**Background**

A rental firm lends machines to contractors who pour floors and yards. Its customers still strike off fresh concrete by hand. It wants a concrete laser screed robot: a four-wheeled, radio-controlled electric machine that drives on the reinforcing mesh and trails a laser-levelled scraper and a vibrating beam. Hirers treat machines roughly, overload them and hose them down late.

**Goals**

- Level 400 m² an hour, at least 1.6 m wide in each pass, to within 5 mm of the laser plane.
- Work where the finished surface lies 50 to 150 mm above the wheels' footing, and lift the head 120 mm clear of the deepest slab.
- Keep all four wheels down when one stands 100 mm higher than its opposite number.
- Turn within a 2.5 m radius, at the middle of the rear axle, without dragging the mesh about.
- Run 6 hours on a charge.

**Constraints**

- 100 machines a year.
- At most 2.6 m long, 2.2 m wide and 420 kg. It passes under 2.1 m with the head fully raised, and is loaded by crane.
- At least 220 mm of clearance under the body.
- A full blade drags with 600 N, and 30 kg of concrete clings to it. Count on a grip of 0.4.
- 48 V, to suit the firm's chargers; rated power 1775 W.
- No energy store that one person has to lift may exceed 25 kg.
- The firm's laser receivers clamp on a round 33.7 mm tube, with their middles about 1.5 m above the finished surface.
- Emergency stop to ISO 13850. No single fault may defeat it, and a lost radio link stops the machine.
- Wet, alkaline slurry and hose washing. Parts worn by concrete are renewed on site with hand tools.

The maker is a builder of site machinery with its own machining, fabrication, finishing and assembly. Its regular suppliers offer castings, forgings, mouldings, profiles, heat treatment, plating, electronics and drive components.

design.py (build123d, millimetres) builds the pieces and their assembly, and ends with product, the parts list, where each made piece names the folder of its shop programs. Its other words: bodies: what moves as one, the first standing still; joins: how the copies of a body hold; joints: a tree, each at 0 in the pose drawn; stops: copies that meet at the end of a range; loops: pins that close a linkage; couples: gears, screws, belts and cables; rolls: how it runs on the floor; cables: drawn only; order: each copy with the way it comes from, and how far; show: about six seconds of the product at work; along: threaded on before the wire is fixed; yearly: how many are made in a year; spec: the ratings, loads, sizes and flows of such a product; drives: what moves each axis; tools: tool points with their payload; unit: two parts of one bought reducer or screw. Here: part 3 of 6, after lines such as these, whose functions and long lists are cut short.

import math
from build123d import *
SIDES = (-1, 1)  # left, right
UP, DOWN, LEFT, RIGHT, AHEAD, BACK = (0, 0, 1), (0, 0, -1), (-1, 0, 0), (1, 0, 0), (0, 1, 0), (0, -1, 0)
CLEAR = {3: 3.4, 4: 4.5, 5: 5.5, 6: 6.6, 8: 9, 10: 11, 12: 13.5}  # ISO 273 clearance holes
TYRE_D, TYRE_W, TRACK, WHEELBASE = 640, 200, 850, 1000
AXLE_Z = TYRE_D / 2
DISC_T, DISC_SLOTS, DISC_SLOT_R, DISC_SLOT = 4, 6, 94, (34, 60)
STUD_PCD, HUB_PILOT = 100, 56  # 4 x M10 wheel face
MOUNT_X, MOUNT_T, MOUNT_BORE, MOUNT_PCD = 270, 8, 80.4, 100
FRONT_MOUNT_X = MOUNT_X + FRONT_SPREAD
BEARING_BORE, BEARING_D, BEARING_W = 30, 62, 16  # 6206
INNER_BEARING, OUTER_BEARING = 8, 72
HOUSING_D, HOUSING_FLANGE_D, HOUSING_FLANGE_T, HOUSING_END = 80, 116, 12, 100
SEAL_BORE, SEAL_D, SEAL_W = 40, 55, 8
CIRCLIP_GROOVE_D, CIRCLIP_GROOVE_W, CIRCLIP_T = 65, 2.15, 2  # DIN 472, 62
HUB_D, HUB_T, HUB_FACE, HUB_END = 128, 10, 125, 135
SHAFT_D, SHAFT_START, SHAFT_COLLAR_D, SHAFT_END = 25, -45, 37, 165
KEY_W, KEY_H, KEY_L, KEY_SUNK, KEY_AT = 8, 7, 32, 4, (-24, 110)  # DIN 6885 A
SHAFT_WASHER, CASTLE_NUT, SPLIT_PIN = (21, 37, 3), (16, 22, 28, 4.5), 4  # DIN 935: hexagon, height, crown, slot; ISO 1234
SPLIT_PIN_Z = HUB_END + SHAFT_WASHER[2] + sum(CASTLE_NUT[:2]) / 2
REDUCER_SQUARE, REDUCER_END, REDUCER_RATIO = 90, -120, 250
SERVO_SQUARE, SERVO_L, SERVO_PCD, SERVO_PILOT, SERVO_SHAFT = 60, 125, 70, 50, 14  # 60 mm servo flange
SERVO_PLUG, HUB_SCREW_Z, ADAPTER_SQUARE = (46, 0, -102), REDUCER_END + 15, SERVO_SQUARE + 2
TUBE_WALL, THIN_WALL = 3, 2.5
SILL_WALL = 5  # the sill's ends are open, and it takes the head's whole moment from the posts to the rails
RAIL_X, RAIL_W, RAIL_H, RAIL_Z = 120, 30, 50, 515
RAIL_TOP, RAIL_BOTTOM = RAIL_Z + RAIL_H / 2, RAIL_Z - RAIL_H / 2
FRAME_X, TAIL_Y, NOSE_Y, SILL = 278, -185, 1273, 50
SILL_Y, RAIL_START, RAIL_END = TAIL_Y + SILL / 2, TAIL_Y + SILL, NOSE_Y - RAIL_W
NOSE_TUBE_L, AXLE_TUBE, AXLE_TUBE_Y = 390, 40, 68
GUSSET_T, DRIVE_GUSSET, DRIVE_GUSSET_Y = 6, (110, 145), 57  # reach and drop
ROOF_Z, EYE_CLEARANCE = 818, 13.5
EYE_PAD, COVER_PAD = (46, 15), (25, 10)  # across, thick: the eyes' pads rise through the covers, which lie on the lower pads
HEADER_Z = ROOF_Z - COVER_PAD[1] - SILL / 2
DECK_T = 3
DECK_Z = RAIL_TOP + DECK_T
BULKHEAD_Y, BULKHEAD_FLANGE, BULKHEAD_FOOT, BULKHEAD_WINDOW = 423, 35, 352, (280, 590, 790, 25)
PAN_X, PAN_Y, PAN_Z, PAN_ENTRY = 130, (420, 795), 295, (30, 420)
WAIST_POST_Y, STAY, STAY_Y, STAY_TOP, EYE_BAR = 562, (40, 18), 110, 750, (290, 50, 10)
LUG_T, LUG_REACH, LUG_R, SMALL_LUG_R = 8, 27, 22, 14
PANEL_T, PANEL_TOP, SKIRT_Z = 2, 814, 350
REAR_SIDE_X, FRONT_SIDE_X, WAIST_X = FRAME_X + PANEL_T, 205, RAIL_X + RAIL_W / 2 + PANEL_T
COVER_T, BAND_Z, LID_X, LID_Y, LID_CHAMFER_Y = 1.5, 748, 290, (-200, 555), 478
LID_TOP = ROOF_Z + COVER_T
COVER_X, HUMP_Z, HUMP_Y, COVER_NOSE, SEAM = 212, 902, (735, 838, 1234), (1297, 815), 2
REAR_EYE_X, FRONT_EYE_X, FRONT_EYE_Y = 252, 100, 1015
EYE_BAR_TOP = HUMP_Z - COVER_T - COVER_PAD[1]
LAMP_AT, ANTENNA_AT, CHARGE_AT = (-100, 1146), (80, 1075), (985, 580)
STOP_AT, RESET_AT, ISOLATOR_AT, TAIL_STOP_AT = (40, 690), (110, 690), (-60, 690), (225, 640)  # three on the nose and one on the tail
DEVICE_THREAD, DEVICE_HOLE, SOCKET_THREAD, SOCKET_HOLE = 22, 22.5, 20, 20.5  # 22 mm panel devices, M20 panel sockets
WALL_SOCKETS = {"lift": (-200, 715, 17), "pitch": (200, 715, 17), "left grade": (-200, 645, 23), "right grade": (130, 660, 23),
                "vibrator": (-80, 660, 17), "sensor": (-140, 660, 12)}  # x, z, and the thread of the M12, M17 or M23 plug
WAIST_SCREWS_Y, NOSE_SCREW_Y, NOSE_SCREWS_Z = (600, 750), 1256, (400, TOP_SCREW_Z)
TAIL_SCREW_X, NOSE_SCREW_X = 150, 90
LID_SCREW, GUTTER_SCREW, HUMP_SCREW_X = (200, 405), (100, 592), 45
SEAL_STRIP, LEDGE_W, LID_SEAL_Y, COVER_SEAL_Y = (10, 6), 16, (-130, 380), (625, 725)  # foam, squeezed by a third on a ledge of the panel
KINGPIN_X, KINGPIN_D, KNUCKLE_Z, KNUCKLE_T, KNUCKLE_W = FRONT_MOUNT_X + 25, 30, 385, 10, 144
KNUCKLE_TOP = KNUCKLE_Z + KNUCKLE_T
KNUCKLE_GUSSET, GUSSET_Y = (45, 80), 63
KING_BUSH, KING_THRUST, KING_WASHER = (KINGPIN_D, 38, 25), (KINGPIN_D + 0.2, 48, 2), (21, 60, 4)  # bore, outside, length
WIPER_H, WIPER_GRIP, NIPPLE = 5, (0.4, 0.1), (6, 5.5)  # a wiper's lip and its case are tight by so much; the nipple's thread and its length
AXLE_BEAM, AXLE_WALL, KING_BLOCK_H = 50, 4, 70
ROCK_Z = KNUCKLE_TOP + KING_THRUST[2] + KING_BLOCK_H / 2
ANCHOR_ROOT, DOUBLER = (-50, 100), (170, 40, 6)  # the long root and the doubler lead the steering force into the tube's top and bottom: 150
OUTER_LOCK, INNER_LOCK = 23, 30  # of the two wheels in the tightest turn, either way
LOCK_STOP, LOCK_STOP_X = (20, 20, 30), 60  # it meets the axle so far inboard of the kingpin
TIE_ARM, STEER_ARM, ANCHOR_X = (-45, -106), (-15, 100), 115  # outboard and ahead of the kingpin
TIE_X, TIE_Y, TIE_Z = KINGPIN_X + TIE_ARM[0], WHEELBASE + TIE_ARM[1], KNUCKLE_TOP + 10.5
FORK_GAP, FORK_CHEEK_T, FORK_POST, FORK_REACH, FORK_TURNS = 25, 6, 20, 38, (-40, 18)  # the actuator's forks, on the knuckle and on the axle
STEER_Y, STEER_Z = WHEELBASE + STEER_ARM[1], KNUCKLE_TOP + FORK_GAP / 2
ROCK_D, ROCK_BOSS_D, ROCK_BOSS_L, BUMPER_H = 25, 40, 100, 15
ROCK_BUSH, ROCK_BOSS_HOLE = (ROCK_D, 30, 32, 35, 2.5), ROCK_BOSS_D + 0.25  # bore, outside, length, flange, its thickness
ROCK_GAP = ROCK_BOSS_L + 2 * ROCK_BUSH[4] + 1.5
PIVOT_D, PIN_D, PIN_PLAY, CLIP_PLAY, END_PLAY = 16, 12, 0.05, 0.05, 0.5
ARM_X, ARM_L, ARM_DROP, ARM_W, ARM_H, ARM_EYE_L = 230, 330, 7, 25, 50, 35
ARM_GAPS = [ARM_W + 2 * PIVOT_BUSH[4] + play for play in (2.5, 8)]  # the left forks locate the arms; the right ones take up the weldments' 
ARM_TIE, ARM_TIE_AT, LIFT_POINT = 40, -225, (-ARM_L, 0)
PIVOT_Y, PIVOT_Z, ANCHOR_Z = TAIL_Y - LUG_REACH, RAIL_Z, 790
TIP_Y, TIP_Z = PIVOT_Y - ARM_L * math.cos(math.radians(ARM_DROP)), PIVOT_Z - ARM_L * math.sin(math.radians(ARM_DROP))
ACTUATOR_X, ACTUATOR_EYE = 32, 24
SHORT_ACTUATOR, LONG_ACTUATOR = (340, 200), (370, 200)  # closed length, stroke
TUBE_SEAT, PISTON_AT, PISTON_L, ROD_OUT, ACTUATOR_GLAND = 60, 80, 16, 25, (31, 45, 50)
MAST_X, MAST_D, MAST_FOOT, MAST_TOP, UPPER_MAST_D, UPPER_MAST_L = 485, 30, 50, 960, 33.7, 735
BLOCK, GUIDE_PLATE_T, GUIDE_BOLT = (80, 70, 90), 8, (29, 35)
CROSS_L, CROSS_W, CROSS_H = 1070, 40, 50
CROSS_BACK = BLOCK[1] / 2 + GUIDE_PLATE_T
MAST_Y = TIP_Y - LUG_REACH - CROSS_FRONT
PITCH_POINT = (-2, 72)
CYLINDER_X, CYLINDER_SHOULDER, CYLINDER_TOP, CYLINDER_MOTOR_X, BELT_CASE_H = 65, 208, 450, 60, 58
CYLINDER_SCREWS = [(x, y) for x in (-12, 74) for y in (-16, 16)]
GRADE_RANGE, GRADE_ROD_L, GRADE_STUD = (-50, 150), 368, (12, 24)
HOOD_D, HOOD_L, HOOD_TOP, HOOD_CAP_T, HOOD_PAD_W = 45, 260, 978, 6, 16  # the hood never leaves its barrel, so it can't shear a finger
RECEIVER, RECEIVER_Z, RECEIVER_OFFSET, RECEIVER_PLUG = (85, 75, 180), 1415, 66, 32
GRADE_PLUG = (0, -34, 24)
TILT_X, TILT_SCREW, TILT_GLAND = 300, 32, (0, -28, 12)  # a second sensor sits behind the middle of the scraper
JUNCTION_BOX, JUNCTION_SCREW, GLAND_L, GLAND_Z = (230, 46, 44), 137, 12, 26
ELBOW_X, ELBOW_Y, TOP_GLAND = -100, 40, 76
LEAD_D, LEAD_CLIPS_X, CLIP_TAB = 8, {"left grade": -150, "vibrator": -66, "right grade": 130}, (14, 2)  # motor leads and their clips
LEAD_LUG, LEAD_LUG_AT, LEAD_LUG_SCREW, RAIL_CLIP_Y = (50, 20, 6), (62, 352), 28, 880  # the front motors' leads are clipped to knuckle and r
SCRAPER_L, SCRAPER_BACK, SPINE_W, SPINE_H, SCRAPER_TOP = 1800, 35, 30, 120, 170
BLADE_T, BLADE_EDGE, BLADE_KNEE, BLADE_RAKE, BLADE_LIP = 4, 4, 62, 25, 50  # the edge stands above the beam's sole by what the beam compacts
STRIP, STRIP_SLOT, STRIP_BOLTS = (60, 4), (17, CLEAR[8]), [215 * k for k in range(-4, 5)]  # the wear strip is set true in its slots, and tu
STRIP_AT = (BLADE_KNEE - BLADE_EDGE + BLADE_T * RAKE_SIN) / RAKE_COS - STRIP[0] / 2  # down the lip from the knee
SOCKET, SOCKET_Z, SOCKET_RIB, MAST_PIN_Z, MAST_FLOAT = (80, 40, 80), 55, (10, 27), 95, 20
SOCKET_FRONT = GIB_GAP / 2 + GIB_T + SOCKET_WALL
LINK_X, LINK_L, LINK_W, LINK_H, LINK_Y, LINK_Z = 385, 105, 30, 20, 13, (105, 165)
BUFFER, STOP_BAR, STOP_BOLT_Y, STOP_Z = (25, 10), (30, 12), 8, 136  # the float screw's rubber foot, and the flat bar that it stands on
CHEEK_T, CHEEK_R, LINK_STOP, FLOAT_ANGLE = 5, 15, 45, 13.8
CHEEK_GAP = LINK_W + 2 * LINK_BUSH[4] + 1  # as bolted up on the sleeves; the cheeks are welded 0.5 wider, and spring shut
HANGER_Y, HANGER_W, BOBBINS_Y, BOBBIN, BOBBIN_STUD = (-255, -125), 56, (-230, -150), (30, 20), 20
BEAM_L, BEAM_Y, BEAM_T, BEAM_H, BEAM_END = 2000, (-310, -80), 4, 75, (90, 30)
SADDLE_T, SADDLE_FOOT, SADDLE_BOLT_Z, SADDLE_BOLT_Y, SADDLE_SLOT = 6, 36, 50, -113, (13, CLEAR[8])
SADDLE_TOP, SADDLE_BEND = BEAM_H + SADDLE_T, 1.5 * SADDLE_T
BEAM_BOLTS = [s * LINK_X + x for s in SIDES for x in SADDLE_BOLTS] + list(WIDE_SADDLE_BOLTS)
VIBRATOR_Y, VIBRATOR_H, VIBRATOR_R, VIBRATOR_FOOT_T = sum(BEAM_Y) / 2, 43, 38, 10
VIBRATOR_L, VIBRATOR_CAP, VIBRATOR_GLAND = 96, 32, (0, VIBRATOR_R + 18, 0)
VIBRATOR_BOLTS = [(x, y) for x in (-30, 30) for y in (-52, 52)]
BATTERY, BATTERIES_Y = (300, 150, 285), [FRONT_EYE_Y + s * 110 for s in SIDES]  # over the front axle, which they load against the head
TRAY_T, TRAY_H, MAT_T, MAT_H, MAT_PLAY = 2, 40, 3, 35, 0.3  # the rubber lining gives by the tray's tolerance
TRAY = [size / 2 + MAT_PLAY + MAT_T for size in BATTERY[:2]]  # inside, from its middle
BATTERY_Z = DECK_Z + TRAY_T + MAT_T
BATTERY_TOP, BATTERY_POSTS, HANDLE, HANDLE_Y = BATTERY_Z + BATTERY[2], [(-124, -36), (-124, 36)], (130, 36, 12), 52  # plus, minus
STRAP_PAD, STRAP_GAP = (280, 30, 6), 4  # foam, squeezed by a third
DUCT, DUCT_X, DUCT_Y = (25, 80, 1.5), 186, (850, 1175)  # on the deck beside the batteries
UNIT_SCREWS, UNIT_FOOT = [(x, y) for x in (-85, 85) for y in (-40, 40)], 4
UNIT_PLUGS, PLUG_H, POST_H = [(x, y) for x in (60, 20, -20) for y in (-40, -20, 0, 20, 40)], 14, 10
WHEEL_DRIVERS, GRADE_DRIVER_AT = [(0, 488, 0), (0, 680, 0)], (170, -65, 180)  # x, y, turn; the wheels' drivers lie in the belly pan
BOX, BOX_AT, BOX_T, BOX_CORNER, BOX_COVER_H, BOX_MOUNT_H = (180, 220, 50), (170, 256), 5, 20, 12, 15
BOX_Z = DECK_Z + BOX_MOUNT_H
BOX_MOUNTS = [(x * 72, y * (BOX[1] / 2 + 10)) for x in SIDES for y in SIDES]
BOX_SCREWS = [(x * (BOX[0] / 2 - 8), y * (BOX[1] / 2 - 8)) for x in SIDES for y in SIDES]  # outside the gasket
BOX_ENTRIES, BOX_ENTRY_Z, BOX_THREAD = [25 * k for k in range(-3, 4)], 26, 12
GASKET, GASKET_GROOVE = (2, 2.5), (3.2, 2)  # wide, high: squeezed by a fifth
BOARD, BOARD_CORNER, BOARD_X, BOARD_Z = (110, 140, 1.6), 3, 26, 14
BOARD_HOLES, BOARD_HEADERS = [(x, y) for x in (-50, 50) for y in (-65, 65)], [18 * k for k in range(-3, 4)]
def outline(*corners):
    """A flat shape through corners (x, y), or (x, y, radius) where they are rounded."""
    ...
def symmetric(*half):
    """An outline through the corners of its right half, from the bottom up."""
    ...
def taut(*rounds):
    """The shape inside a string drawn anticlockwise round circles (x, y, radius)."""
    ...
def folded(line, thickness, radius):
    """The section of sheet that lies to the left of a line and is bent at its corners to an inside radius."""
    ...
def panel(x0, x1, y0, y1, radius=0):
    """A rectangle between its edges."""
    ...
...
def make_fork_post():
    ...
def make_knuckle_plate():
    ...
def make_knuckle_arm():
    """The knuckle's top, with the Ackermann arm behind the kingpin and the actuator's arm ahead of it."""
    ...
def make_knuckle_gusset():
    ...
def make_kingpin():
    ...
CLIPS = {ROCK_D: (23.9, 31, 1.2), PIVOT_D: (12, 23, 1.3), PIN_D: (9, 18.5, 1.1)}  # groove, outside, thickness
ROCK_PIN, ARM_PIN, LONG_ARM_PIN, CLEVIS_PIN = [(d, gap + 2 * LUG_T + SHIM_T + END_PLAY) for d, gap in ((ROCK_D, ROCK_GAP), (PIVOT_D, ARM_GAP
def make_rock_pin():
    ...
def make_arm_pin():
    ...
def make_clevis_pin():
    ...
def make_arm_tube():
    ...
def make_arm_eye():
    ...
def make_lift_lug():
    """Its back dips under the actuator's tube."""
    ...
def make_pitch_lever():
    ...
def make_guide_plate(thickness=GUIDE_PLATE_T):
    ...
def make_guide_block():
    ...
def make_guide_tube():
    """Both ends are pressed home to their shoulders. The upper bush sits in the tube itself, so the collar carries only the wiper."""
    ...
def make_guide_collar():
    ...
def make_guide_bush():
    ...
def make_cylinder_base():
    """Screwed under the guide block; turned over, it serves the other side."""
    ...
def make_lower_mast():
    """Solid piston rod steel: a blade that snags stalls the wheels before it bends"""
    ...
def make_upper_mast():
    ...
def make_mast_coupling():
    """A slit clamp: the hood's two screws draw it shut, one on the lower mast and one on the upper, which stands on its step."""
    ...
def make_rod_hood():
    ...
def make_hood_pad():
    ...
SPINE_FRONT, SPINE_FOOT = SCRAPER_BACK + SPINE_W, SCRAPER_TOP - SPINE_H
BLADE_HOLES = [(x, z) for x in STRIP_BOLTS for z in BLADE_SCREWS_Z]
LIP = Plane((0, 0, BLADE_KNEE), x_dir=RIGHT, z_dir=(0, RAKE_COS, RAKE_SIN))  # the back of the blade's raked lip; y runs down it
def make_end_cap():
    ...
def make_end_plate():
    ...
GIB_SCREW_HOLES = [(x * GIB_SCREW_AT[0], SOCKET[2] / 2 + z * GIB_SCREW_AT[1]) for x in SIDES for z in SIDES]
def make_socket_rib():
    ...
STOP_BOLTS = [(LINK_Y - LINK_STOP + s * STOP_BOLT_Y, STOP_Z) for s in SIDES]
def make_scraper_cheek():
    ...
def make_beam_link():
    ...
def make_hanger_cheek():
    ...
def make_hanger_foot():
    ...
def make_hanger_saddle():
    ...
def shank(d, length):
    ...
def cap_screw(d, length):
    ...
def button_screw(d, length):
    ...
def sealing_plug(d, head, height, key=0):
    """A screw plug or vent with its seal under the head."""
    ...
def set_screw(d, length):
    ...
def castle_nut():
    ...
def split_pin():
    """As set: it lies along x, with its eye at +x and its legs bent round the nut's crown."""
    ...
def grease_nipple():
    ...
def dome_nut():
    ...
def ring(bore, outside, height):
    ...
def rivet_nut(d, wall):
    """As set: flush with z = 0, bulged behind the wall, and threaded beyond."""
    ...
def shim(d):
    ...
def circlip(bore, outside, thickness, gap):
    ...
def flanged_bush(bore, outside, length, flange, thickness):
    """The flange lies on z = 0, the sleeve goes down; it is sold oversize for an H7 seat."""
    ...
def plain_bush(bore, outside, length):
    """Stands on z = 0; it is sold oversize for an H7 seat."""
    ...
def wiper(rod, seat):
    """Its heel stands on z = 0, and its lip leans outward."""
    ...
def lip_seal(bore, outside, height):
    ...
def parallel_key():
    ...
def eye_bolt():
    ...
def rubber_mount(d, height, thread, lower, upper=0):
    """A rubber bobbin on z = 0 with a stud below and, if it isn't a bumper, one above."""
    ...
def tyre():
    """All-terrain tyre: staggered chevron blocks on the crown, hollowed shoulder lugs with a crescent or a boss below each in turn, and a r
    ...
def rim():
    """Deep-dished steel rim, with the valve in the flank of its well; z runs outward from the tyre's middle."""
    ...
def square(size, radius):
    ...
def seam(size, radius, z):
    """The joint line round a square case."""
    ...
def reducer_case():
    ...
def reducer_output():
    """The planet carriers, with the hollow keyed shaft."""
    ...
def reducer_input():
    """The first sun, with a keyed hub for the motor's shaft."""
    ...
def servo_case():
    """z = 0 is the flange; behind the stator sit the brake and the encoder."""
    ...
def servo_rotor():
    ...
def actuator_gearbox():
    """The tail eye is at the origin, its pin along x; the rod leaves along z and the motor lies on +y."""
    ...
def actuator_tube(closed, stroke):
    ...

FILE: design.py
def actuator_rod(closed):
    """The eye is at the origin."""
    tail = PISTON_AT - closed
    with BuildPart() as rod:
        spin(solid_of([(16, tail), (16, tail + PISTON_L), (ACTUATOR_EYE / 2, tail + PISTON_L), (ACTUATOR_EYE / 2, 11), (ACTUATOR_EYE / 2 - 2, 13)]))
        holes([(0, 0)], PIN_D + 0.05, "x", -ACTUATOR_EYE, ACTUATOR_EYE)
    return rod.part


def grade_cylinder():
    """Belt case, ball screw barrel and end switch rail; z = 0 is its foot and +x is outboard."""
    piston = HOOD_TOP - GRADE_ROD_L - (TIP_Z - BLOCK[2] / 2)
    with BuildPart() as case:
        prism(panel(-24, 86, -26, 26, 8), "z", 0, BELT_CASE_H)
        spin(solid_of([(HOOD_D / 2, BELT_CASE_H), (HOOD_D / 2, CYLINDER_SHOULDER), (19, CYLINDER_SHOULDER + 5), (19, CYLINDER_TOP)]))
        prism(panel(20, 31, -7, 7, 2), "z", BELT_CASE_H, CYLINDER_SHOULDER)
        holes([(0, 0)], 30.4, "z", piston + GRADE_RANGE[0], piston + GRADE_RANGE[1] + PISTON_L)
        holes([(0, 0)], 22.2, "z", piston, CYLINDER_TOP)
        holes(CYLINDER_SCREWS, 6, "z", 0, 14)
    return case.part


def grade_motor():
    with BuildPart() as motor:
        prism(square(42, 6), "z", 0, 112)
        chamfer(motor.edges().group_by(Axis.Z)[-1], 2)
        for z in (40, 88):
            seam(42, 6, z)
        prism(discs([GRADE_PLUG[::2]], 16), "y", GRADE_PLUG[1], 0)
    return motor.part


def grade_rod():
    """z = 0 is the shoulder under its stud."""
    d, length = GRADE_STUD
    with BuildPart() as rod:
        spin(solid_of([(15, -GRADE_ROD_L), (15, PISTON_L - GRADE_ROD_L), (11, PISTON_L - GRADE_ROD_L), (11, 0), (d / 2, 0), (d / 2, length - 1), (d / 2 - 1, length)]))
    return rod.part


def receiver():
    """Stands behind its mast, which is the z axis: windows on the sides, grade lamps on the face."""
    width, depth, height = RECEIVER
    face = -RECEIVER_OFFSET - depth / 2
    with BuildPart() as body:
        prism(panel(-width / 2, width / 2, face, face + depth, 18), "z", 0, height)
        fillet(body.edges().group_by(Axis.Z)[-1], 8)
        pocket(panel(-width, width, face - 1, 0) - panel(1 - width / 2, width / 2 - 1, face + 1, face + depth - 1, 17), "z", height - 13, height - 12)  # the cap's seam
        pocket(panel(-19, 19, 18, height - 18, 6), "y", face, face + 2)
        prism(discs([(0, z) for z in (45, 90, 135)], 16), "y", face + 0.5, face + 2)
        for s in SIDES:
            pocket(panel(face + 20, face + depth - 20, 18, height - 18, 5), "x", *sorted((s * (width / 2 - 2), s * width / 2)))
    return body.part


def receiver_clamp():
    width, depth, height = RECEIVER
    back = depth / 2 - RECEIVER_OFFSET
    with BuildPart() as clamp:
        prism(panel(-width / 2, width / 2, back - depth, back, 18), "z", -12, 0)
        prism(panel(-26, 26, back, back + 8, 2), "z", -12, height - 12)
        prism(taut((0, 0, 26), (-22, back + 4, 0), (22, back + 4, 0)), "z", -12, 18)
        prism(discs([(0, -RECEIVER_OFFSET)], 20), "z", -RECEIVER_PLUG, -12)
        Hole(UPPER_MAST_D / 2 + 0.1)
        holes([(0, 3)], 8, "y", 0, 30)
    return clamp.part


def star_knob():
    with BuildPart() as knob:
        spin([*shank(8, 14), (7, 0), (7, 6), (16, 8), (16, 17), (0, 18)])
        holes(circle_of(38, 5), 13, "z", 0, 18)
    return knob.part


def vibrator_case():
    """z runs along the shaft, and the feet are toward -y."""
    with BuildPart() as case:
        Cylinder(VIBRATOR_R, VIBRATOR_L)
        chamfer(case.edges().filter_by(GeomType.CIRCLE), 2)
        prism(panel(-64, 64, -42, 42, 8), "y", -VIBRATOR_H, VIBRATOR_FOOT_T - VIBRATOR_H)
        prism(panel(-16, 16, -22, 22, 4), "y", 0, VIBRATOR_R + 6)
        prism(discs([(0, 0)], 14), "y", 0, VIBRATOR_GLAND[1])
        spin(solid_of([(6.1, -VIBRATOR_L), (6.1, -30), (19.5, -30), (19.5, 30), (6.1, 30), (6.1, VIBRATOR_L)]), Mode.SUBTRACT)
        holes([(y, x) for x, y in VIBRATOR_BOLTS], CLEAR[8], "y", -VIBRATOR_H, 0)
    return case.part


def vibrator_cap():
    start, end = VIBRATOR_L / 2, VIBRATOR_L / 2 + VIBRATOR_CAP
    with BuildPart() as cap:
        spin([(33, start), (35, start), (35, end, 8), (0, end), (0, end - 2), (33, end - 2, 6)])
    return cap.part


def vibrator_rotor():
    """The shaft, with an eccentric weight under each cap."""
    start, end = VIBRATOR_L / 2 + 2, VIBRATOR_L / 2 + VIBRATOR_CAP - 5
    with BuildPart() as rotor:
        spin(solid_of([(6, -end - 1), (6, -29.7), (19, -29.7), (19, 29.7), (6, 29.7), (6, end + 1)]))
        for s in SIDES:
            prism(taut((0, 0, 11), (-24, -13, 3), (0, -17, 13), (24, -13, 3)), "z", *sorted((s * start, s * end)))
    return rotor.part


def battery():
    """Its chamfered foot finds the tray."""
    (width, length, height), (span, rise, bar) = BATTERY, HANDLE
    with BuildPart() as pack:
        prism(panel(-width / 2, width / 2, -length / 2, length / 2, 10), "z", 0, height)
        chamfer(pack.edges().group_by(Axis.Z)[0], 4)
        prism(discs(BATTERY_POSTS, 26), "z", height, height + POST_H)
        for s in SIDES:
            line = [(span / 2, height), (span / 2, height + rise), (-span / 2, height + rise), (-span / 2, height)]
            prism(folded(line, 8, 6), "y", s * HANDLE_Y - bar / 2, s * HANDLE_Y + bar / 2)
    return pack.part


def battery_mat():
    """A cross, whose arms are turned up the tray's walls."""
    with BuildPart() as mat:
        for axis, half, reach in zip("yx", TRAY, TRAY[::-1]):
            prism(folded([(-half, MAT_H), (-half, 0), (half, 0), (half, MAT_H)], MAT_T, 1), axis, 12 - reach, reach - 12)
    return mat.part


def strap_pad():
    """Hangs from z = 0."""
    with BuildPart() as pad:
        prism(panel(-STRAP_PAD[0] / 2, STRAP_PAD[0] / 2, -STRAP_PAD[1] / 2, STRAP_PAD[1] / 2), "z", -STRAP_PAD[2], 0)
    return pad.part


def cable_duct():
    width, height, wall = DUCT
    with BuildPart() as duct:
        prism(panel(-width / 2, width / 2, 0, height), "y", *DUCT_Y)
        pocket(panel(wall - width / 2, width / 2 - wall, wall, height), "y", *DUCT_Y)
    return duct.part


def edge_trim():
    """Runs round the bulkhead's window."""
    with BuildPart() as trim:
        prism(window(), "y", 0, DECK_T)
        for y in (-1.5, DECK_T):
            prism(window(6), "y", y, y + 1.5)
        pocket(window(-1.5), "y", -1.5, DECK_T + 1.5)
    return trim.part


def power_unit(height, fins, plugs=5):
    """A driver, converter, relay or fuse box on its foot plate, with keyed plugs on top at its +x end."""
    with BuildPart() as unit:
        prism(panel(-95, 95, -55, 55, 4), "z", 0, UNIT_FOOT)
        prism(panel(-75, 75, -53, 53, 3), "z", UNIT_FOOT, height)
        for k in range(fins):
            y = 96 * (k / (fins - 1) - 0.5)
            prism(panel(-72, 42, y - 1.5, y + 1.5), "z", height, height + 12)
        for x, y in UNIT_PLUGS[:plugs]:
            prism(panel(x - 9, x + 9, y - 8, y + 8, 2), "z", height, height + PLUG_H)
        holes(UNIT_SCREWS, CLEAR[5], "z", 0, UNIT_FOOT)
    return unit.part


def eared_box(length, width, height, screw, posts, post_d=16):
    """A small device between two screw ears, with terminals on top."""
    with BuildPart() as device:
        prism(panel(-screw - 8, screw + 8, -10, 10, 5), "z", 0, UNIT_FOOT)
        prism(panel(-length / 2, length / 2, -width / 2, width / 2, 6), "z", 0, height)
        prism(discs(posts, post_d), "z", height, height + POST_H)
        holes([(s * screw, 0) for s in SIDES], CLEAR[5], "z", 0, UNIT_FOOT)
    return device.part


def box_cavity(grown=0):
    """The enclosure's inside; its corners are left solid for the cover's screws."""
    x, y, corner, r = BOX[0] / 2 - BOX_T + grown, BOX[1] / 2 - BOX_T + grown, BOX_CORNER + grown * (2 - math.sqrt(2)), 6 + grown
    return symmetric((x - corner, -y, r), (x, corner - y, r), (x, y - corner, r), (x - corner, y, r))


def gasket_ring(width):
    return box_cavity((BOX_T + width) / 2) - box_cavity((BOX_T - width) / 2)


BOX_OUTLINE = (-BOX[0] / 2, BOX[0] / 2, -BOX[1] / 2, BOX[1] / 2, 6)
BOARD_BOSSES = [(BOARD_X + x, y) for x, y in BOARD_HOLES]


def control_box():
    """Its feet lie outside, so that no screw goes through the wall."""
    with BuildPart() as box:
        prism(panel(*BOX_OUTLINE), "z", 0, BOX[2])
        for x, y in BOX_MOUNTS[1::2]:
            prism(panel(x - 10, x + 10, -y - 9, y + 9, 6), "z", 0, UNIT_FOOT)
        pocket(box_cavity(), "z", UNIT_FOOT, BOX[2])
        prism(discs(BOARD_BOSSES, 7), "z", 0, BOARD_Z)
        holes(BOARD_BOSSES, 3, "z", BOARD_Z - 8, BOARD_Z)
        holes(BOX_MOUNTS, CLEAR[5], "z", 0, UNIT_FOOT)
        holes(BOX_SCREWS, 4, "z", BOX[2] - 12, BOX[2])
        holes([(y, BOX_ENTRY_Z) for y in BOX_ENTRIES], BOX_THREAD, "x", -BOX[0] / 2, BOX_T - BOX[0] / 2)
        holes([(0, BOX_ENTRY_Z)], BOX_THREAD, "y", -BOX[1] / 2, BOX_T - BOX[1] / 2)
    return box.part


def box_cover():
    with BuildPart() as cover:
        prism(panel(*BOX_OUTLINE), "z", 0, BOX_COVER_H)
        pocket(box_cavity(), "z", 0, BOX_COVER_H - 3)
        pocket(gasket_ring(GASKET_GROOVE[0]), "z", 0, GASKET_GROOVE[1])
        holes(BOX_SCREWS, CLEAR[4], "z", 0, BOX_COVER_H)
    return cover.part


def box_gasket():
    """Hangs from z = 0."""
    with BuildPart() as gasket:
        prism(gasket_ring(GASKET[0]), "z", -GASKET[1], 0)
    return gasket.part


def tilt_sensor():
    with BuildPart() as sensor:
        prism(panel(-TILT_SCREW - 8, TILT_SCREW + 8, -10, 10, 5), "z", 0, UNIT_FOOT)
        prism(panel(-23, 23, -18, 18, 6), "z", 0, 24)
        prism(discs([TILT_GLAND[::2]], 14), "y", TILT_GLAND[1], 0)
        holes([(s * TILT_SCREW, 0) for s in SIDES], CLEAR[5], "z", 0, UNIT_FOOT)
    return sensor.part


def junction_box():
    """Joins the head's sensors. Its back is z = 0 and +y is up; an elbow looks forward over the cross beam."""
    x, y, depth = JUNCTION_BOX[0] / 2, JUNCTION_BOX[1] / 2, JUNCTION_BOX[2]
    with BuildPart() as box:
        prism(panel(-JUNCTION_SCREW - 8, JUNCTION_SCREW + 8, -10, 10, 5), "z", 0, UNIT_FOOT)
        prism(panel(-x, x, -y, y, 2), "z", 0, depth)
        prism(outline((y - 5, GLAND_Z - 12), (y - 5, GLAND_Z + 12), (ELBOW_Y + 12, GLAND_Z + 12, 14), (ELBOW_Y + 12, GLAND_Z - 12)), "x", ELBOW_X - 11, ELBOW_X + 11)
        prism(discs([(ELBOW_X, ELBOW_Y)], 20), "z", 0, GLAND_Z - 10)
        prism(discs([(TOP_GLAND, GLAND_Z)], 24), "y", 0, y + GLAND_L)
        prism(discs([(0, GLAND_Z)], 18), "y", -y - GLAND_L, 0)
        prism(discs([(0, GLAND_Z)], 18), "x", -x - GLAND_L, x + GLAND_L)
        holes([(s * JUNCTION_SCREW, 0) for s in SIDES], CLEAR[5], "z", 0, UNIT_FOOT)
    return box.part


def seal_strip(start, end):
    """Hangs from z = 0."""
    with BuildPart() as strip:
        prism(panel(-SEAL_STRIP[0] / 2, SEAL_STRIP[0] / 2, start, end), "z", -SEAL_STRIP[1], 0)
    return strip.part


def panel_device(front, inside=22):
    """A device for a 22 mm hole: z = 0 is the panel's face, front its outline before the panel."""
    with BuildPart() as device:
        spin([(0, -inside), (DEVICE_THREAD / 2, -inside), (DEVICE_THREAD / 2, 0), *front])
    return device.part


def isolator():
    with BuildPart() as switch:
        add(panel_device([(30, 0), (30, 8), (18, 12), (18, 18), (0, 18)], 40))
        prism(panel(-6, 6, -26, 26, 4), "z", 18, 32)
    return switch.part


def charge_socket():
    with BuildPart() as socket:
        add(panel_device([(0, 0)], 25))
        prism(panel(-30, 30, -45, 45, 6), "z", 0, 14)
        for y in (-27, -9, 9, 27):
            prism(panel(-24, 24, y - 4, y + 4, 2), "z", 14, 17)
    return socket.part


def wall_socket(name):
    shell = WALL_SOCKETS[name][2]
    with BuildPart() as socket:
        spin(solid_of([(SOCKET_THREAD / 2, -22), (SOCKET_THREAD / 2, 0), (14, 0), (14, 4), (shell / 2, 4), (shell / 2, 16)]))
    return socket.part


def plug_length(name):
    return 20 + 2 * WALL_SOCKETS[name][2]


def harness_plug(name):
    r, length = WALL_SOCKETS[name][2] / 2, plug_length(name)
    with BuildPart() as plug:
        spin([(r, 5), (r + 2.5, 5), (r + 2.5, 22), (r + 1, 24), (r + 1, length - 6), (r - 2, length), (0, length), (0, 16), (r, 16)])
    return plug.part


# ---- Where the copies stand

def at(point, axis=UP, across=None):
    """A place whose z lies along axis and whose x lies along across."""
    return Plane(point, x_dir=across, z_dir=axis).location


def upright(x, y=0, z=0):
    """For a plate drawn in (y, z), whose left face is at x."""
    return at((x, y, z), RIGHT, AHEAD)


def facing(y, x=0, z=0):
    """For a plate drawn in (x, z), whose front face is at y."""
    return at((x, y, z), BACK, RIGHT)


def fork(x, gap, thickness):
    """The left faces of two plates that stand a gap apart about x."""
    return x - gap / 2 - thickness, x + gap / 2


def spot(place, x=0, y=0, z=0):
    return tuple((place * Pos(x, y, z)).position)


def under(places, depth):
    return [place * Pos(0, 0, -depth) for place in places]


def those(piece, places, some):
    """The names of the copies that stand at some of a piece's places."""
    return [f"{piece}-{k}" for k, place in enumerate(places, 1) if any(place is other for other in some)]


def out(s):
    return (s, 0, 0)


def pin_across(x, y, z, width, s=None):
    """A pin along x, whose head bears on the outboard face of a fork about x."""
    s = s or math.copysign(1, x)
    return at((x + s * width / 2, y, z), out(s), DOWN)


def clip_on(place, pin):
    return place * Pos(0, 0, -pin[1] - CLIPS[pin[0]][2] - CLIP_PLAY / 2)


def shim_on(place, pin):
    return place * Pos(0, 0, END_PLAY - pin[1])

def strut(tail, eye, pin_axis):
    """The places of an actuator's case and rod."""
    way = Vector(eye) - Vector(tail)
    return at(tail, way, pin_axis), at(eye, way, pin_axis)


FLIP = Rot(180, 0, 0)
CORNERS = [(s, y) for y in (0, WHEELBASE) for s in SIDES]  # rear left, rear right, front left, front right
WHEELS = [at((s * (FRONT_MOUNT_X if y else MOUNT_X), y, AXLE_Z), out(s), UP) for s, y in CORNERS]
SERVOS = [w * Pos(0, 0, REDUCER_END) * Rot(0, 0, 90 * s * bool(y)) for w, (s, y) in zip(WHEELS, CORNERS)]
KINGPINS = [Pos(s * KINGPIN_X, WHEELBASE, KNUCKLE_Z) for s in SIDES]
KING_ENDS = [at((s * KINGPIN_X, WHEELBASE, ROCK_Z + e * KING_BLOCK_H / 2), (0, 0, e)) for s in SIDES for e in SIDES]  # the blocks' end faces
LOCK_STOPS = [pin * Rot(0, 0, s * INNER_LOCK) * Pos(-s * LOCK_STOP_X, -(AXLE_BEAM + LOCK_STOP[1]) / 2, KNUCKLE_T) for s, pin in zip(SIDES, KINGPINS)]
ROD_ENDS = [Pos(s * TIE_X, TIE_Y, TIE_Z) * Rot(0, 0, 90 + 90 * s) for s in SIDES]
ARMS = Pos(0, PIVOT_Y, PIVOT_Z) * Rot(ARM_DROP, 0, 0)
HEAD, SCRAPER = Pos(0, MAST_Y, TIP_Z), Pos(0, MAST_Y, 0)
GUIDES, MASTS = [HEAD * Pos(s * MAST_X, 0, 0) for s in SIDES], [SCRAPER * Pos(s * MAST_X, 0, 0) for s in SIDES]
CYLINDERS = [g * Pos(s * CYLINDER_X, 0, -BLOCK[2] / 2) * Rot(0, 0, 90 - 90 * s) for s, g in zip(SIDES, GUIDES)]
GRADE_MOTORS = [Pos(*spot(c, CYLINDER_MOTOR_X, 0, BELT_CASE_H)) for c in CYLINDERS]
HOODS = [m * Pos(s * CYLINDER_X, 0, 0) for s, m in zip(SIDES, MASTS)]
RECEIVERS = [m * Pos(0, 0, RECEIVER_Z) * Rot(0, 0, 90 + 90 * s) for s, m in zip(SIDES, MASTS)]  # the right one looks ahead
STEER_TAIL, STEER_EYE = (ANCHOR_X, STEER_Y, STEER_Z), (-KINGPIN_X - STEER_ARM[0], STEER_Y, STEER_Z)
LIFT_TAIL, LIFT_EYE = (-ACTUATOR_X, PIVOT_Y, ANCHOR_Z), spot(ARMS, -ACTUATOR_X, *LIFT_POINT)
PITCH_TAIL, PITCH_EYE = (ACTUATOR_X, PIVOT_Y, ANCHOR_Z), spot(HEAD, ACTUATOR_X, *PITCH_POINT)
STEER_STRUT, LIFT_STRUT, PITCH_STRUT = strut(STEER_TAIL, STEER_EYE, UP), strut(LIFT_TAIL, LIFT_EYE, RIGHT), strut(PITCH_TAIL, PITCH_EYE, RIGHT)
ROCK_PLACE = at((0, WHEELBASE - ROCK_GAP / 2 - LUG_T, ROCK_Z), BACK, UP)
ARM_PINS, LONG_ARM_PINS = [[pin_across(s * ARM_X, y, z, gap + 2 * LUG_T) for y, z in ((PIVOT_Y, PIVOT_Z), (TIP_Y, TIP_Z))] for s, gap in zip(SIDES, ARM_GAPS)]
PIVOT_PINS = [(place, pin) for places, pin in ((ARM_PINS, ARM_PIN), (LONG_ARM_PINS, LONG_ARM_PIN)) for place in places]
ACTUATOR_PINS = [pin_across(*p, FORK_GAP + 2 * LUG_T) for p in (LIFT_TAIL, PITCH_TAIL, LIFT_EYE, PITCH_EYE)]
MAST_PINS = [at(spot(m, 0, SOCKET_FRONT - SOCKET[1], MAST_PIN_Z), BACK, DOWN) for m in MASTS]
MAST_SOCKETS = [m * Pos(shift, 0, SOCKET_Z) for m, shift in zip(MASTS, (0, MAST_FLOAT / 2))]
GIB_SCREWS = [m * facing(0, x, z) for m in MAST_SOCKETS for x, z in GIB_SCREW_HOLES]  # on the masts' line
LINKS = [(s * LINK_X, MAST_Y + LINK_Y, z) for s in SIDES for z in LINK_Z]
LINK_AXES = [(x, y - back, z) for x, y, z in LINKS for back in (0, LINK_L)]
STOP_AXES = [(s * LINK_X, MAST_Y + y, z) for s in SIDES for y, z in STOP_BOLTS]
LINK_BOLTS = [pin_across(*p, CHEEK_GAP + 2 * CHEEK_T, -math.copysign(1, p[0])) for p in LINK_AXES + STOP_AXES]
STOP_BARS = [SCRAPER * Pos(s * LINK_X, LINK_Y - LINK_STOP, STOP_Z) for s in SIDES]
FORKS = [Pos(*p[:2], KNUCKLE_TOP) * Rot(0, 0, turn) for p, turn in zip((STEER_EYE, STEER_TAIL), FORK_TURNS)]
STEER_PINS = [at(spot(f, z=FORK_GAP + top), UP, BACK) for f, top in zip(FORKS, (FORK_CHEEK_T, KNUCKLE_T))]
CLEVIS_PINS = ACTUATOR_PINS + MAST_PINS + STEER_PINS
BOBBINS = [SCRAPER * Pos(s * LINK_X, y, SADDLE_TOP) for s in SIDES for y in BOBBINS_Y]
VIBRATOR = at(spot(SCRAPER, 0, VIBRATOR_Y, SADDLE_TOP + VIBRATOR_H), RIGHT, AHEAD)
JUNCTION, TILT = HEAD * facing(CROSS_BACK), HEAD * Pos(TILT_X, CROSS_BACK + CROSS_W / 2, CROSS_H / 2)
LEAD_CLIPS = {name: HEAD * Pos(x, CROSS_BACK + CROSS_W / 2, CROSS_H / 2) * Rot(0, 0, 180 * (x < 0)) for name, x in LEAD_CLIPS_X.items()}
BLADE_TILT = SCRAPER * at((0, SCRAPER_BACK, SCRAPER_TOP - SPINE_H / 2), BACK, LEFT)
LEAD_LUG_FEET = [(s * (FRONT_MOUNT_X - MOUNT_T), WHEELBASE - LEAD_LUG_AT[0] - LEAD_LUG[2], LEAD_LUG_AT[1]) for s in SIDES]  # on their rear faces
KNUCKLE_CLIPS = [at(foot, BACK, out(s)) * Pos(-LEAD_LUG_SCREW - CLIP_TAB[0], 0, 0) for s, foot in zip(SIDES, LEAD_LUG_FEET)]
RAIL_CLIPS = [at((s * RAIL_X, RAIL_CLIP_Y, RAIL_BOTTOM), DOWN, BACK) for s in SIDES]
BLADE_BOLTS = [SCRAPER * Pos(0, SPINE_FRONT, 0) * LIP.location * Pos(x, STRIP_AT, BLADE_T + STRIP[1]) for x in STRIP_BOLTS]
BLADE_SCREWS = [SCRAPER * at((x, SPINE_FRONT + BLADE_T, z), AHEAD) for x, z in BLADE_HOLES]
BLADE_NUTS = under(BLADE_SCREWS, BLADE_T)
BOX_PLACE = Pos(*BOX_AT, BOX_Z)
BOARD_PLACE, BOX_COVER = BOX_PLACE * Pos(BOARD_X, 0, BOARD_Z), BOX_PLACE * Pos(0, 0, BOX[2])
PACKS = [Pos(0, y, BATTERY_Z) for y in BATTERIES_Y]
TRAY_ENDS_Y = (PAN_Y[0] + 2 * DECK_T, PAN_Y[1] - DECK_T)  # their front faces
TAIL_FACE, NOSE_FACE = TAIL_Y - PANEL_T, NOSE_Y + PANEL_T
SOCKETS = {name: at((x, TAIL_FACE, z), BACK, RIGHT) for name, (x, z, _) in WALL_SOCKETS.items()}
TAIL_STOP = at((TAIL_STOP_AT[0], TAIL_FACE, TAIL_STOP_AT[1]), BACK, RIGHT)
STOP, RESET, ISOLATOR = [at((x, NOSE_FACE, z), AHEAD, RIGHT) for x, z in (STOP_AT, RESET_AT, ISOLATOR_AT)]
CHARGE, LAMP, ANTENNA = at((-FRONT_SIDE_X, *CHARGE_AT), LEFT, AHEAD), Pos(*LAMP_AT, HUMP_Z), Pos(*ANTENNA_AT, HUMP_Z)
PANEL_NUTS = [p * FLIP for p in under((TAIL_STOP, STOP, RESET, ISOLATOR, CHARGE), PANEL_T) + under((LAMP, ANTENNA), COVER_T)]
EYES = [Pos(s * x, y, z) for x, y, z in ((REAR_EYE_X, SILL_Y, HEADER_Z + SILL / 2), (FRONT_EYE_X, FRONT_EYE_Y, EYE_BAR_TOP)) for s in SIDES]  # the feet of their pads
WAIST_SIDE_SCREWS, FLANK_SCREWS, REAR_SCREWS = [[[at((s * x, y, z), out(s)) for y, z in points] for s in SIDES]
                                                for x, points in ((WAIST_X, WAIST_SCREWS), (FRONT_SIDE_X, [(NOSE_SCREW_Y, z) for z in NOSE_SCREWS_Z]), (REAR_SIDE_X, REAR_SIDE_SCREWS))]
TAIL_SCREWS = [at((s * TAIL_SCREW_X, TAIL_FACE, z), BACK) for s in SIDES for z in (RAIL_Z, HEADER_Z)]
NOSE_SCREWS = [at((s * NOSE_SCREW_X, NOSE_FACE, RAIL_Z), AHEAD) for s in SIDES]
LID_SCREWS, HEADER_SCREWS, GUTTER_SCREWS, HUMP_SCREWS = [[Pos(s * x, y, z) for s in SIDES] for x, y, z in (
    (*LID_SCREW, LID_TOP), (LID_SCREW[0], SILL_Y, LID_TOP), (*GUTTER_SCREW, LID_TOP), (HUMP_SCREW_X, FRONT_EYE_Y, HUMP_Z))]
PANEL_SCREWS = sum([*WAIST_SIDE_SCREWS, *FLANK_SCREWS, *REAR_SCREWS, TAIL_SCREWS, NOSE_SCREWS, LID_SCREWS, HEADER_SCREWS, GUTTER_SCREWS, HUMP_SCREWS], [])
BUMPERS = [at((s * RAIL_X, WHEELBASE, RAIL_BOTTOM), DOWN) for s in SIDES]
BOX_FOOT_PLACES, ROD_FEET = [[Pos(*p, DECK_Z) for p in points] for points in (BOX_FEET, STRAP_RODS)]
BODY_SCREWS = [*[Pos(*p, DECK_Z + UNIT_FOOT) for p in REAR_DECK_SCREWS + FRONT_DECK_SCREWS], *[Pos(*p, PAN_Z + DECK_T + UNIT_FOOT) for p in PAN_SCREWS]]
TILT_SCREWS, BLADE_TILT_SCREWS, JUNCTION_SCREWS = [[unit * Pos(s * screw, 0, UNIT_FOOT) for s in SIDES] for unit, screw in ((TILT, TILT_SCREW), (BLADE_TILT, TILT_SCREW), (JUNCTION, JUNCTION_SCREW))]
CLIP_SCREWS, RAIL_CLIP_SCREWS, KNUCKLE_CLIP_SCREWS = [[clip * Pos(CLIP_TAB[0], 0, CLIP_TAB[1]) for clip in clips] for clips in (LEAD_CLIPS.values(), RAIL_CLIPS, KNUCKLE_CLIPS)]
DEVICE_SCREWS = BODY_SCREWS + TILT_SCREWS + JUNCTION_SCREWS + CLIP_SCREWS + RAIL_CLIP_SCREWS + KNUCKLE_CLIP_SCREWS + BLADE_TILT_SCREWS
M6_NUTS = [*under(sum([*WAIST_SIDE_SCREWS, *REAR_SCREWS, TAIL_SCREWS[1::2], NOSE_SCREWS], []), PANEL_T), *under(LID_SCREWS, COVER_T), *BUMPERS, *ROD_FEET]
SILL_NUTS = under(TAIL_SCREWS[::2], PANEL_T)
NOSE_NUTS = under(sum(FLANK_SCREWS, []), PANEL_T) + under(GUTTER_SCREWS, COVER_T)
M5_NUTS = [*under(BODY_SCREWS + TILT_SCREWS + JUNCTION_SCREWS, UNIT_FOOT), *under(CLIP_SCREWS + RAIL_CLIP_SCREWS, CLIP_TAB[1]), *BOX_FOOT_PLACES]
SPINE_NUTS = under(BLADE_TILT_SCREWS, UNIT_FOOT)
SADDLE_SCREWS = [SCRAPER * at((x, BEAM_Y[0] - SADDLE_T, SADDLE_BOLT_Z), BACK) for x in BEAM_BOLTS]
SADDLE_WASHERS, WASHER_T = [SCRAPER * Pos(x, SADDLE_BOLT_Y, SADDLE_TOP) for x in BEAM_BOLTS], 1.6
SERVO_DRIVER_H, DC_DRIVER_H, CONVERTER_H, DISTRIBUTOR_H, RELAY_H, CONTACTOR_H, FUSE_H, RADIO_H = 48, 34, 40, 44, 40, 62, 32, 30
TWO_POSTS, FOUR_POSTS = [(-18, 0), (18, 0)], [(-18, -14), (18, -14), (-18, 14), (18, 14)]


def on_deck(x, y, turn=0):
    return Pos(x, y, DECK_Z) * Rot(0, 0, turn)


SERVO_DRIVERS = [*[Pos(x, y, PAN_Z + DECK_T) for x, y, _ in WHEEL_DRIVERS], on_deck(*GRADE_DRIVER_AT)]  # rear wheels, front wheels, grades


if __name__ == "__main__":
    rail, rear_post, axle_tube, drive_plate, rock_bracket = make_rail(), make_rear_post(), make_axle_tube(), make_drive_plate(), make_rock_bracket()
    arm_lug, actuator_lug, eye_pad, tray_end, front_post = make_arm_lug(), make_actuator_lug(), make_eye_pad(), make_tray_end(), make_front_post()
    cover_cheek, strap, housing, shaft, hub = make_cover_cheek(), make_battery_strap(), make_hub_housing(), make_axle_shaft(), make_hub()
    king_block, knuckle_plate, knuckle_arm, knuckle_gusset, kingpin = make_kingpin_block(), make_knuckle_plate(), make_knuckle_arm(), make_knuckle_gusset(), make_kingpin()
    arm_pin, clevis_pin, arm_tube, arm_eye, lift_lug, pitch_lever = make_arm_pin(), make_clevis_pin(), make_arm_tube(), make_arm_eye(), make_lift_lug(), make_pitch_lever()
    guide_plate, guide_block, guide_tube, collar, guide_bush, cylinder_base = make_guide_plate(), make_guide_block(), make_guide_tube(), make_guide_collar(), make_guide_bush(), make_cylinder_base()
    lower_mast, upper_mast, coupling, hood, hood_pad = make_lower_mast(), make_upper_mast(), make_mast_coupling(), make_rod_hood(), make_hood_pad()
    end_cap, end_plate, socket_rib, scraper_cheek, link = make_end_cap(), make_end_plate(), make_socket_rib(), make_scraper_cheek(), make_beam_link()
    hanger_cheek, hanger_foot, hanger_saddle = make_hanger_cheek(), make_hanger_foot(), make_hanger_saddle()
    gearbox, short_tube, short_rod = actuator_gearbox(), actuator_tube(*SHORT_ACTUATOR), actuator_rod(SHORT_ACTUATOR[0])

    def each(piece, places):
        return [place * piece for place in places]

    assembly = Compound(children=[
        *each(rail, [Pos(s * RAIL_X, RAIL_START, RAIL_Z) for s in SIDES]),  # Rail
        Pos(0, SILL_Y, RAIL_Z) * make_sill(),  # Sill-1
        Pos(0, SILL_Y, HEADER_Z) * make_header(),  # Header-1
        *each(rear_post, [Pos(s * (FRAME_X - RAIL_W / 2), SILL_Y, RAIL_TOP) for s in SIDES]),  # Rear post
        Pos(0, NOSE_Y - RAIL_W / 2, RAIL_Z) * make_nose_tube(),  # Nose tube-1
        *each(axle_tube, [Pos(0, s * AXLE_TUBE_Y, RAIL_BOTTOM - AXLE_TUBE / 2) for s in SIDES]),  # Axle tube
        *each(drive_plate, [upright(x, 0, AXLE_Z) for x in fork(0, 2 * (MOUNT_X - MOUNT_T), MOUNT_T)]),  # Drive plate
        *each(make_drive_gusset(), [at((s * (MOUNT_X - MOUNT_T), y + GUSSET_T * (s < 0), RAIL_BOTTOM - AXLE_TUBE), (0, s, 0), out(-s))
                                    for s in SIDES for y in fork(0, 2 * DRIVE_GUSSET_Y, GUSSET_T)]),  # Drive gusset
        *each(rock_bracket, [facing(y + LUG_T, 0, ROCK_Z) for y in fork(WHEELBASE, ROCK_GAP, LUG_T)]),  # Rock bracket
        *each(arm_lug, [upright(x, PIVOT_Y, PIVOT_Z) for s, gap in zip(SIDES, ARM_GAPS) for x in fork(s * ARM_X, gap, LUG_T)]),  # Arm lug
        *each(arm_lug, [at((x + LUG_T, TIP_Y, TIP_Z), LEFT, BACK) for s, gap in zip(SIDES, ARM_GAPS) for x in fork(s * ARM_X, gap, LUG_T)]),  # Arm lug
        *each(actuator_lug, [upright(x, PIVOT_Y, ANCHOR_Z) for s in SIDES for x in fork(s * ACTUATOR_X, FORK_GAP, LUG_T)]),  # Actuator lug
        *each(eye_pad, EYES),  # Eye pad
        *each(make_cover_pad(), under(HEADER_SCREWS + HUMP_SCREWS, COVER_T + COVER_PAD[1])),  # Cover pad
        Pos(0, 0, RAIL_TOP) * make_rear_deck(),  # Rear deck-1
        Pos(0, 0, RAIL_TOP) * make_front_deck(),  # Front deck-1
        *each(make_corner_deck(), [Pos(0, 0, DECK_Z) * Rot(0, 180, 0), Pos(0, 0, RAIL_TOP)]),  # Corner deck
        Pos(0, BULKHEAD_Y, 0) * make_bulkhead(),  # Bulkhead-1
        Pos(0, 0, PAN_Z) * make_belly_pan(),  # Belly pan-1
        *each(make_battery_tray(), [on_deck(0, y) for y in BATTERIES_Y]),  # Battery tray
        *each(tray_end, [facing(y, 0, PAN_Z + DECK_T) for y in TRAY_ENDS_Y]),  # Tray end
        *each(front_post, [Pos(s * RAIL_X, FRONT_EYE_Y, RAIL_TOP) for s in SIDES]),  # Front post
        *each(make_waist_post(), [Pos(s * RAIL_X, WAIST_POST_Y, RAIL_TOP) * Rot(0, 0, 90 - 90 * s) for s in SIDES]),  # Waist post
        *each(make_side_stay(), [on_deck(s * FRAME_X, STAY_Y, 90 - 90 * s) for s in SIDES]),  # Side stay
        Pos(0, FRONT_EYE_Y, EYE_BAR_TOP - EYE_BAR[2]) * make_eye_bar(),  # Eye bar-1

        Pos() * make_left_rear_side(),  # Left rear side-1
        Pos() * make_right_rear_side(),  # Right rear side-1
        Pos() * make_left_front_side(),  # Left front side-1
        Pos() * make_right_front_side(),  # Right front side-1
        Pos(0, TAIL_FACE, 0) * make_tail_panel(),  # Tail panel-1
        Pos(0, NOSE_FACE, 0) * make_nose_panel(),  # Nose panel-1
        Pos(0, 0, LID_TOP) * Rot(0, 180, 0) * make_lid(),  # Lid-1
        Pos() * make_lid_gutter(),  # Lid gutter-1
        Pos() * make_cover_top(),  # Cover top-1
        *each(cover_cheek, [upright(x) for x in fork(0, 2 * (COVER_X - COVER_T), COVER_T)]),  # Cover cheek
        *each(seal_strip(*LID_SEAL_Y), [Pos(s * (REAR_SIDE_X - PANEL_T - LEDGE_W / 2), 0, ROOF_Z) for s in SIDES]),  # Lid seal
        *each(seal_strip(*COVER_SEAL_Y), [Pos(s * (WAIST_X - PANEL_T - LEDGE_W / 2), 0, ROOF_Z) for s in SIDES]),  # Cover seal
        *each(rivet_nut(6, TUBE_WALL), M6_NUTS),  # Large rivet nut
        *each(rivet_nut(6, PANEL_T), NOSE_NUTS),  # Nose rivet nut
        *each(rivet_nut(6, SILL_WALL), SILL_NUTS),  # Sill rivet nut
        *each(button_screw(6, 16), PANEL_SCREWS),  # Panel screw
        *each(eye_bolt(), under(EYES, -EYE_PAD[1])),  # Lifting eye

        *each(housing, WHEELS),  # Hub housing
        *each(shaft, WHEELS),  # Axle shaft
        *each(hub, WHEELS),  # Hub
        *each(ring(BEARING_BORE, 40, BEARING_W), [w * Pos(0, 0, z) for w in WHEELS for z in (INNER_BEARING, OUTER_BEARING)]),  # Bearing inner ring
        *each(ring(40.2, BEARING_D, BEARING_W), [w * Pos(0, 0, z) for w in WHEELS for z in (INNER_BEARING, OUTER_BEARING)]),  # Bearing outer ring
        *each(make_bearing_spacer(), [w * Pos(0, 0, INNER_BEARING + BEARING_W) for w in WHEELS]),  # Bearing spacer
        *each(circlip(BEARING_D - 7, CIRCLIP_GROOVE_D, CIRCLIP_T, 12), [w * Pos(0, 0, INNER_BEARING - CIRCLIP_T - 0.05) for w in WHEELS]),  # Circlip
        *each(lip_seal(SEAL_BORE, SEAL_D, SEAL_W), [w * Pos(0, 0, HOUSING_END - SEAL_W) for w in WHEELS]),  # Hub seal
        *each(parallel_key(), [w * Pos(SHAFT_D / 2 - KEY_SUNK, 0, z) for w in WHEELS for z in KEY_AT]),  # Key
        *each(cap_screw(8, 30), [w * Pos(*p, HOUSING_FLANGE_T) for w in WHEELS for p in circle_of(MOUNT_PCD)]),  # Housing screw
        *each(cap_screw(10, 25), [w * Pos(*p, HUB_FACE - HUB_T) * FLIP for w in WHEELS for p in circle_of(STUD_PCD)]),  # Wheel stud
        *each(dome_nut(), [w * Pos(*p, HUB_FACE + DISC_T) for w in WHEELS for p in circle_of(STUD_PCD)]),  # Wheel nut
        *each(ring(*SHAFT_WASHER), [w * Pos(0, 0, HUB_END) for w in WHEELS]),  # Shaft washer
        *each(castle_nut(), [w * Pos(0, 0, HUB_END + SHAFT_WASHER[2]) * Rot(0, 0, 90) for w in WHEELS]),  # Shaft nut
        *each(split_pin(), [w * Pos(0, 0, SPLIT_PIN_Z) for w in WHEELS]),  # Split pin
        *each(rim(), [w * Pos(0, 0, TRACK / 2 - MOUNT_X) for w in WHEELS]),  # Rim
        *each(tyre(), [at(spot(w, z=TRACK / 2 - MOUNT_X), RIGHT, UP) for w in WHEELS]),  # Tyre
        *each(reducer_case(), WHEELS),  # Reducer case
        *each(reducer_output(), WHEELS),  # Reducer output
        *each(reducer_input(), WHEELS),  # Reducer input
        *each(servo_case(), SERVOS),  # Wheel motor
        *each(servo_rotor(), [w * Pos(0, 0, REDUCER_END) for w in WHEELS]),  # Wheel motor rotor
        *each(set_screw(5, 8), [w * at((SERVO_SHAFT / 2 + 8, 0, HUB_SCREW_Z), RIGHT) for w in WHEELS]),  # Motor set screw
        *each(sealing_plug(8, 12, 3, 4), [w * at((ADAPTER_SQUARE / 2, 0, HUB_SCREW_Z), RIGHT) for w in WHEELS]),  # Reducer plug
        *each(cap_screw(5, 16), [m * Pos(*p, -7) * FLIP for m in SERVOS for p in circle_of(SERVO_PCD)]),  # Motor screw

        Pos(0, WHEELBASE, ROCK_Z) * make_axle_beam(),  # Axle beam-1
        facing(WHEELBASE, 0, ROCK_Z) * make_rock_boss(),  # Rock boss-1
        *each(king_block, [Pos(s * KINGPIN_X, WHEELBASE, ROCK_Z) for s in SIDES]),  # Kingpin block
        facing(WHEELBASE + AXLE_BEAM / 2 + DOUBLER[2], ANCHOR_X + sum(ANCHOR_ROOT) / 2, ROCK_Z) * make_axle_doubler(),  # Axle doubler-1
        Pos(ANCHOR_X, STEER_Y, KNUCKLE_TOP + FORK_GAP) * make_steering_anchor(),  # Steering anchor-1
        *each(make_fork_post(), [f * Pos(0, -FORK_REACH, 0) for f in FORKS]),  # Fork post
        *each(make_fork_cheek(), [f * Pos(0, 0, z) for f, z in zip(FORKS, (FORK_GAP, -FORK_CHEEK_T))]),  # Fork cheek
        *each(plain_bush(*KING_BUSH), under(KING_ENDS, WIPER_H + KING_BUSH[2])),  # Kingpin bush
        *each(wiper(*KING_BUSH[:2]), under(KING_ENDS, WIPER_H)),  # Kingpin seal
        *each(ring(*KING_THRUST), KING_ENDS),  # Thrust washer
        *each(grease_nipple(), [facing(WHEELBASE - AXLE_BEAM / 2, s * KINGPIN_X, ROCK_Z) for s in SIDES]),  # Grease nipple
        *each(flanged_bush(*ROCK_BUSH), [at((0, WHEELBASE + e * ROCK_BOSS_L / 2, ROCK_Z), (0, e, 0)) for e in SIDES]),  # Rock bush
        ROCK_PLACE * make_rock_pin(),  # Rock pin-1
        shim_on(ROCK_PLACE, ROCK_PIN) * shim(ROCK_D),  # Rock shim-1
        clip_on(ROCK_PLACE, ROCK_PIN) * circlip(*CLIPS[ROCK_D], 3),  # Rock clip-1
        *each(rubber_mount(25, BUMPER_H, 6, 18), BUMPERS),  # Axle bumper

        *each(knuckle_plate, [upright(x, WHEELBASE, AXLE_Z) for x in fork(0, 2 * (FRONT_MOUNT_X - MOUNT_T), MOUNT_T)]),  # Knuckle plate
        *each(knuckle_arm, [KINGPINS[0] * Pos(0, 0, KNUCKLE_T) * Rot(0, 180, 0), KINGPINS[1]]),  # Knuckle arm
        *each(knuckle_gusset, [at((s * FRONT_MOUNT_X, y + GUSSET_T * (s > 0), KNUCKLE_Z), (0, -s, 0), out(s)) for s in SIDES for y in fork(WHEELBASE, 2 * GUSSET_Y, GUSSET_T)]),  # Knuckle gusset
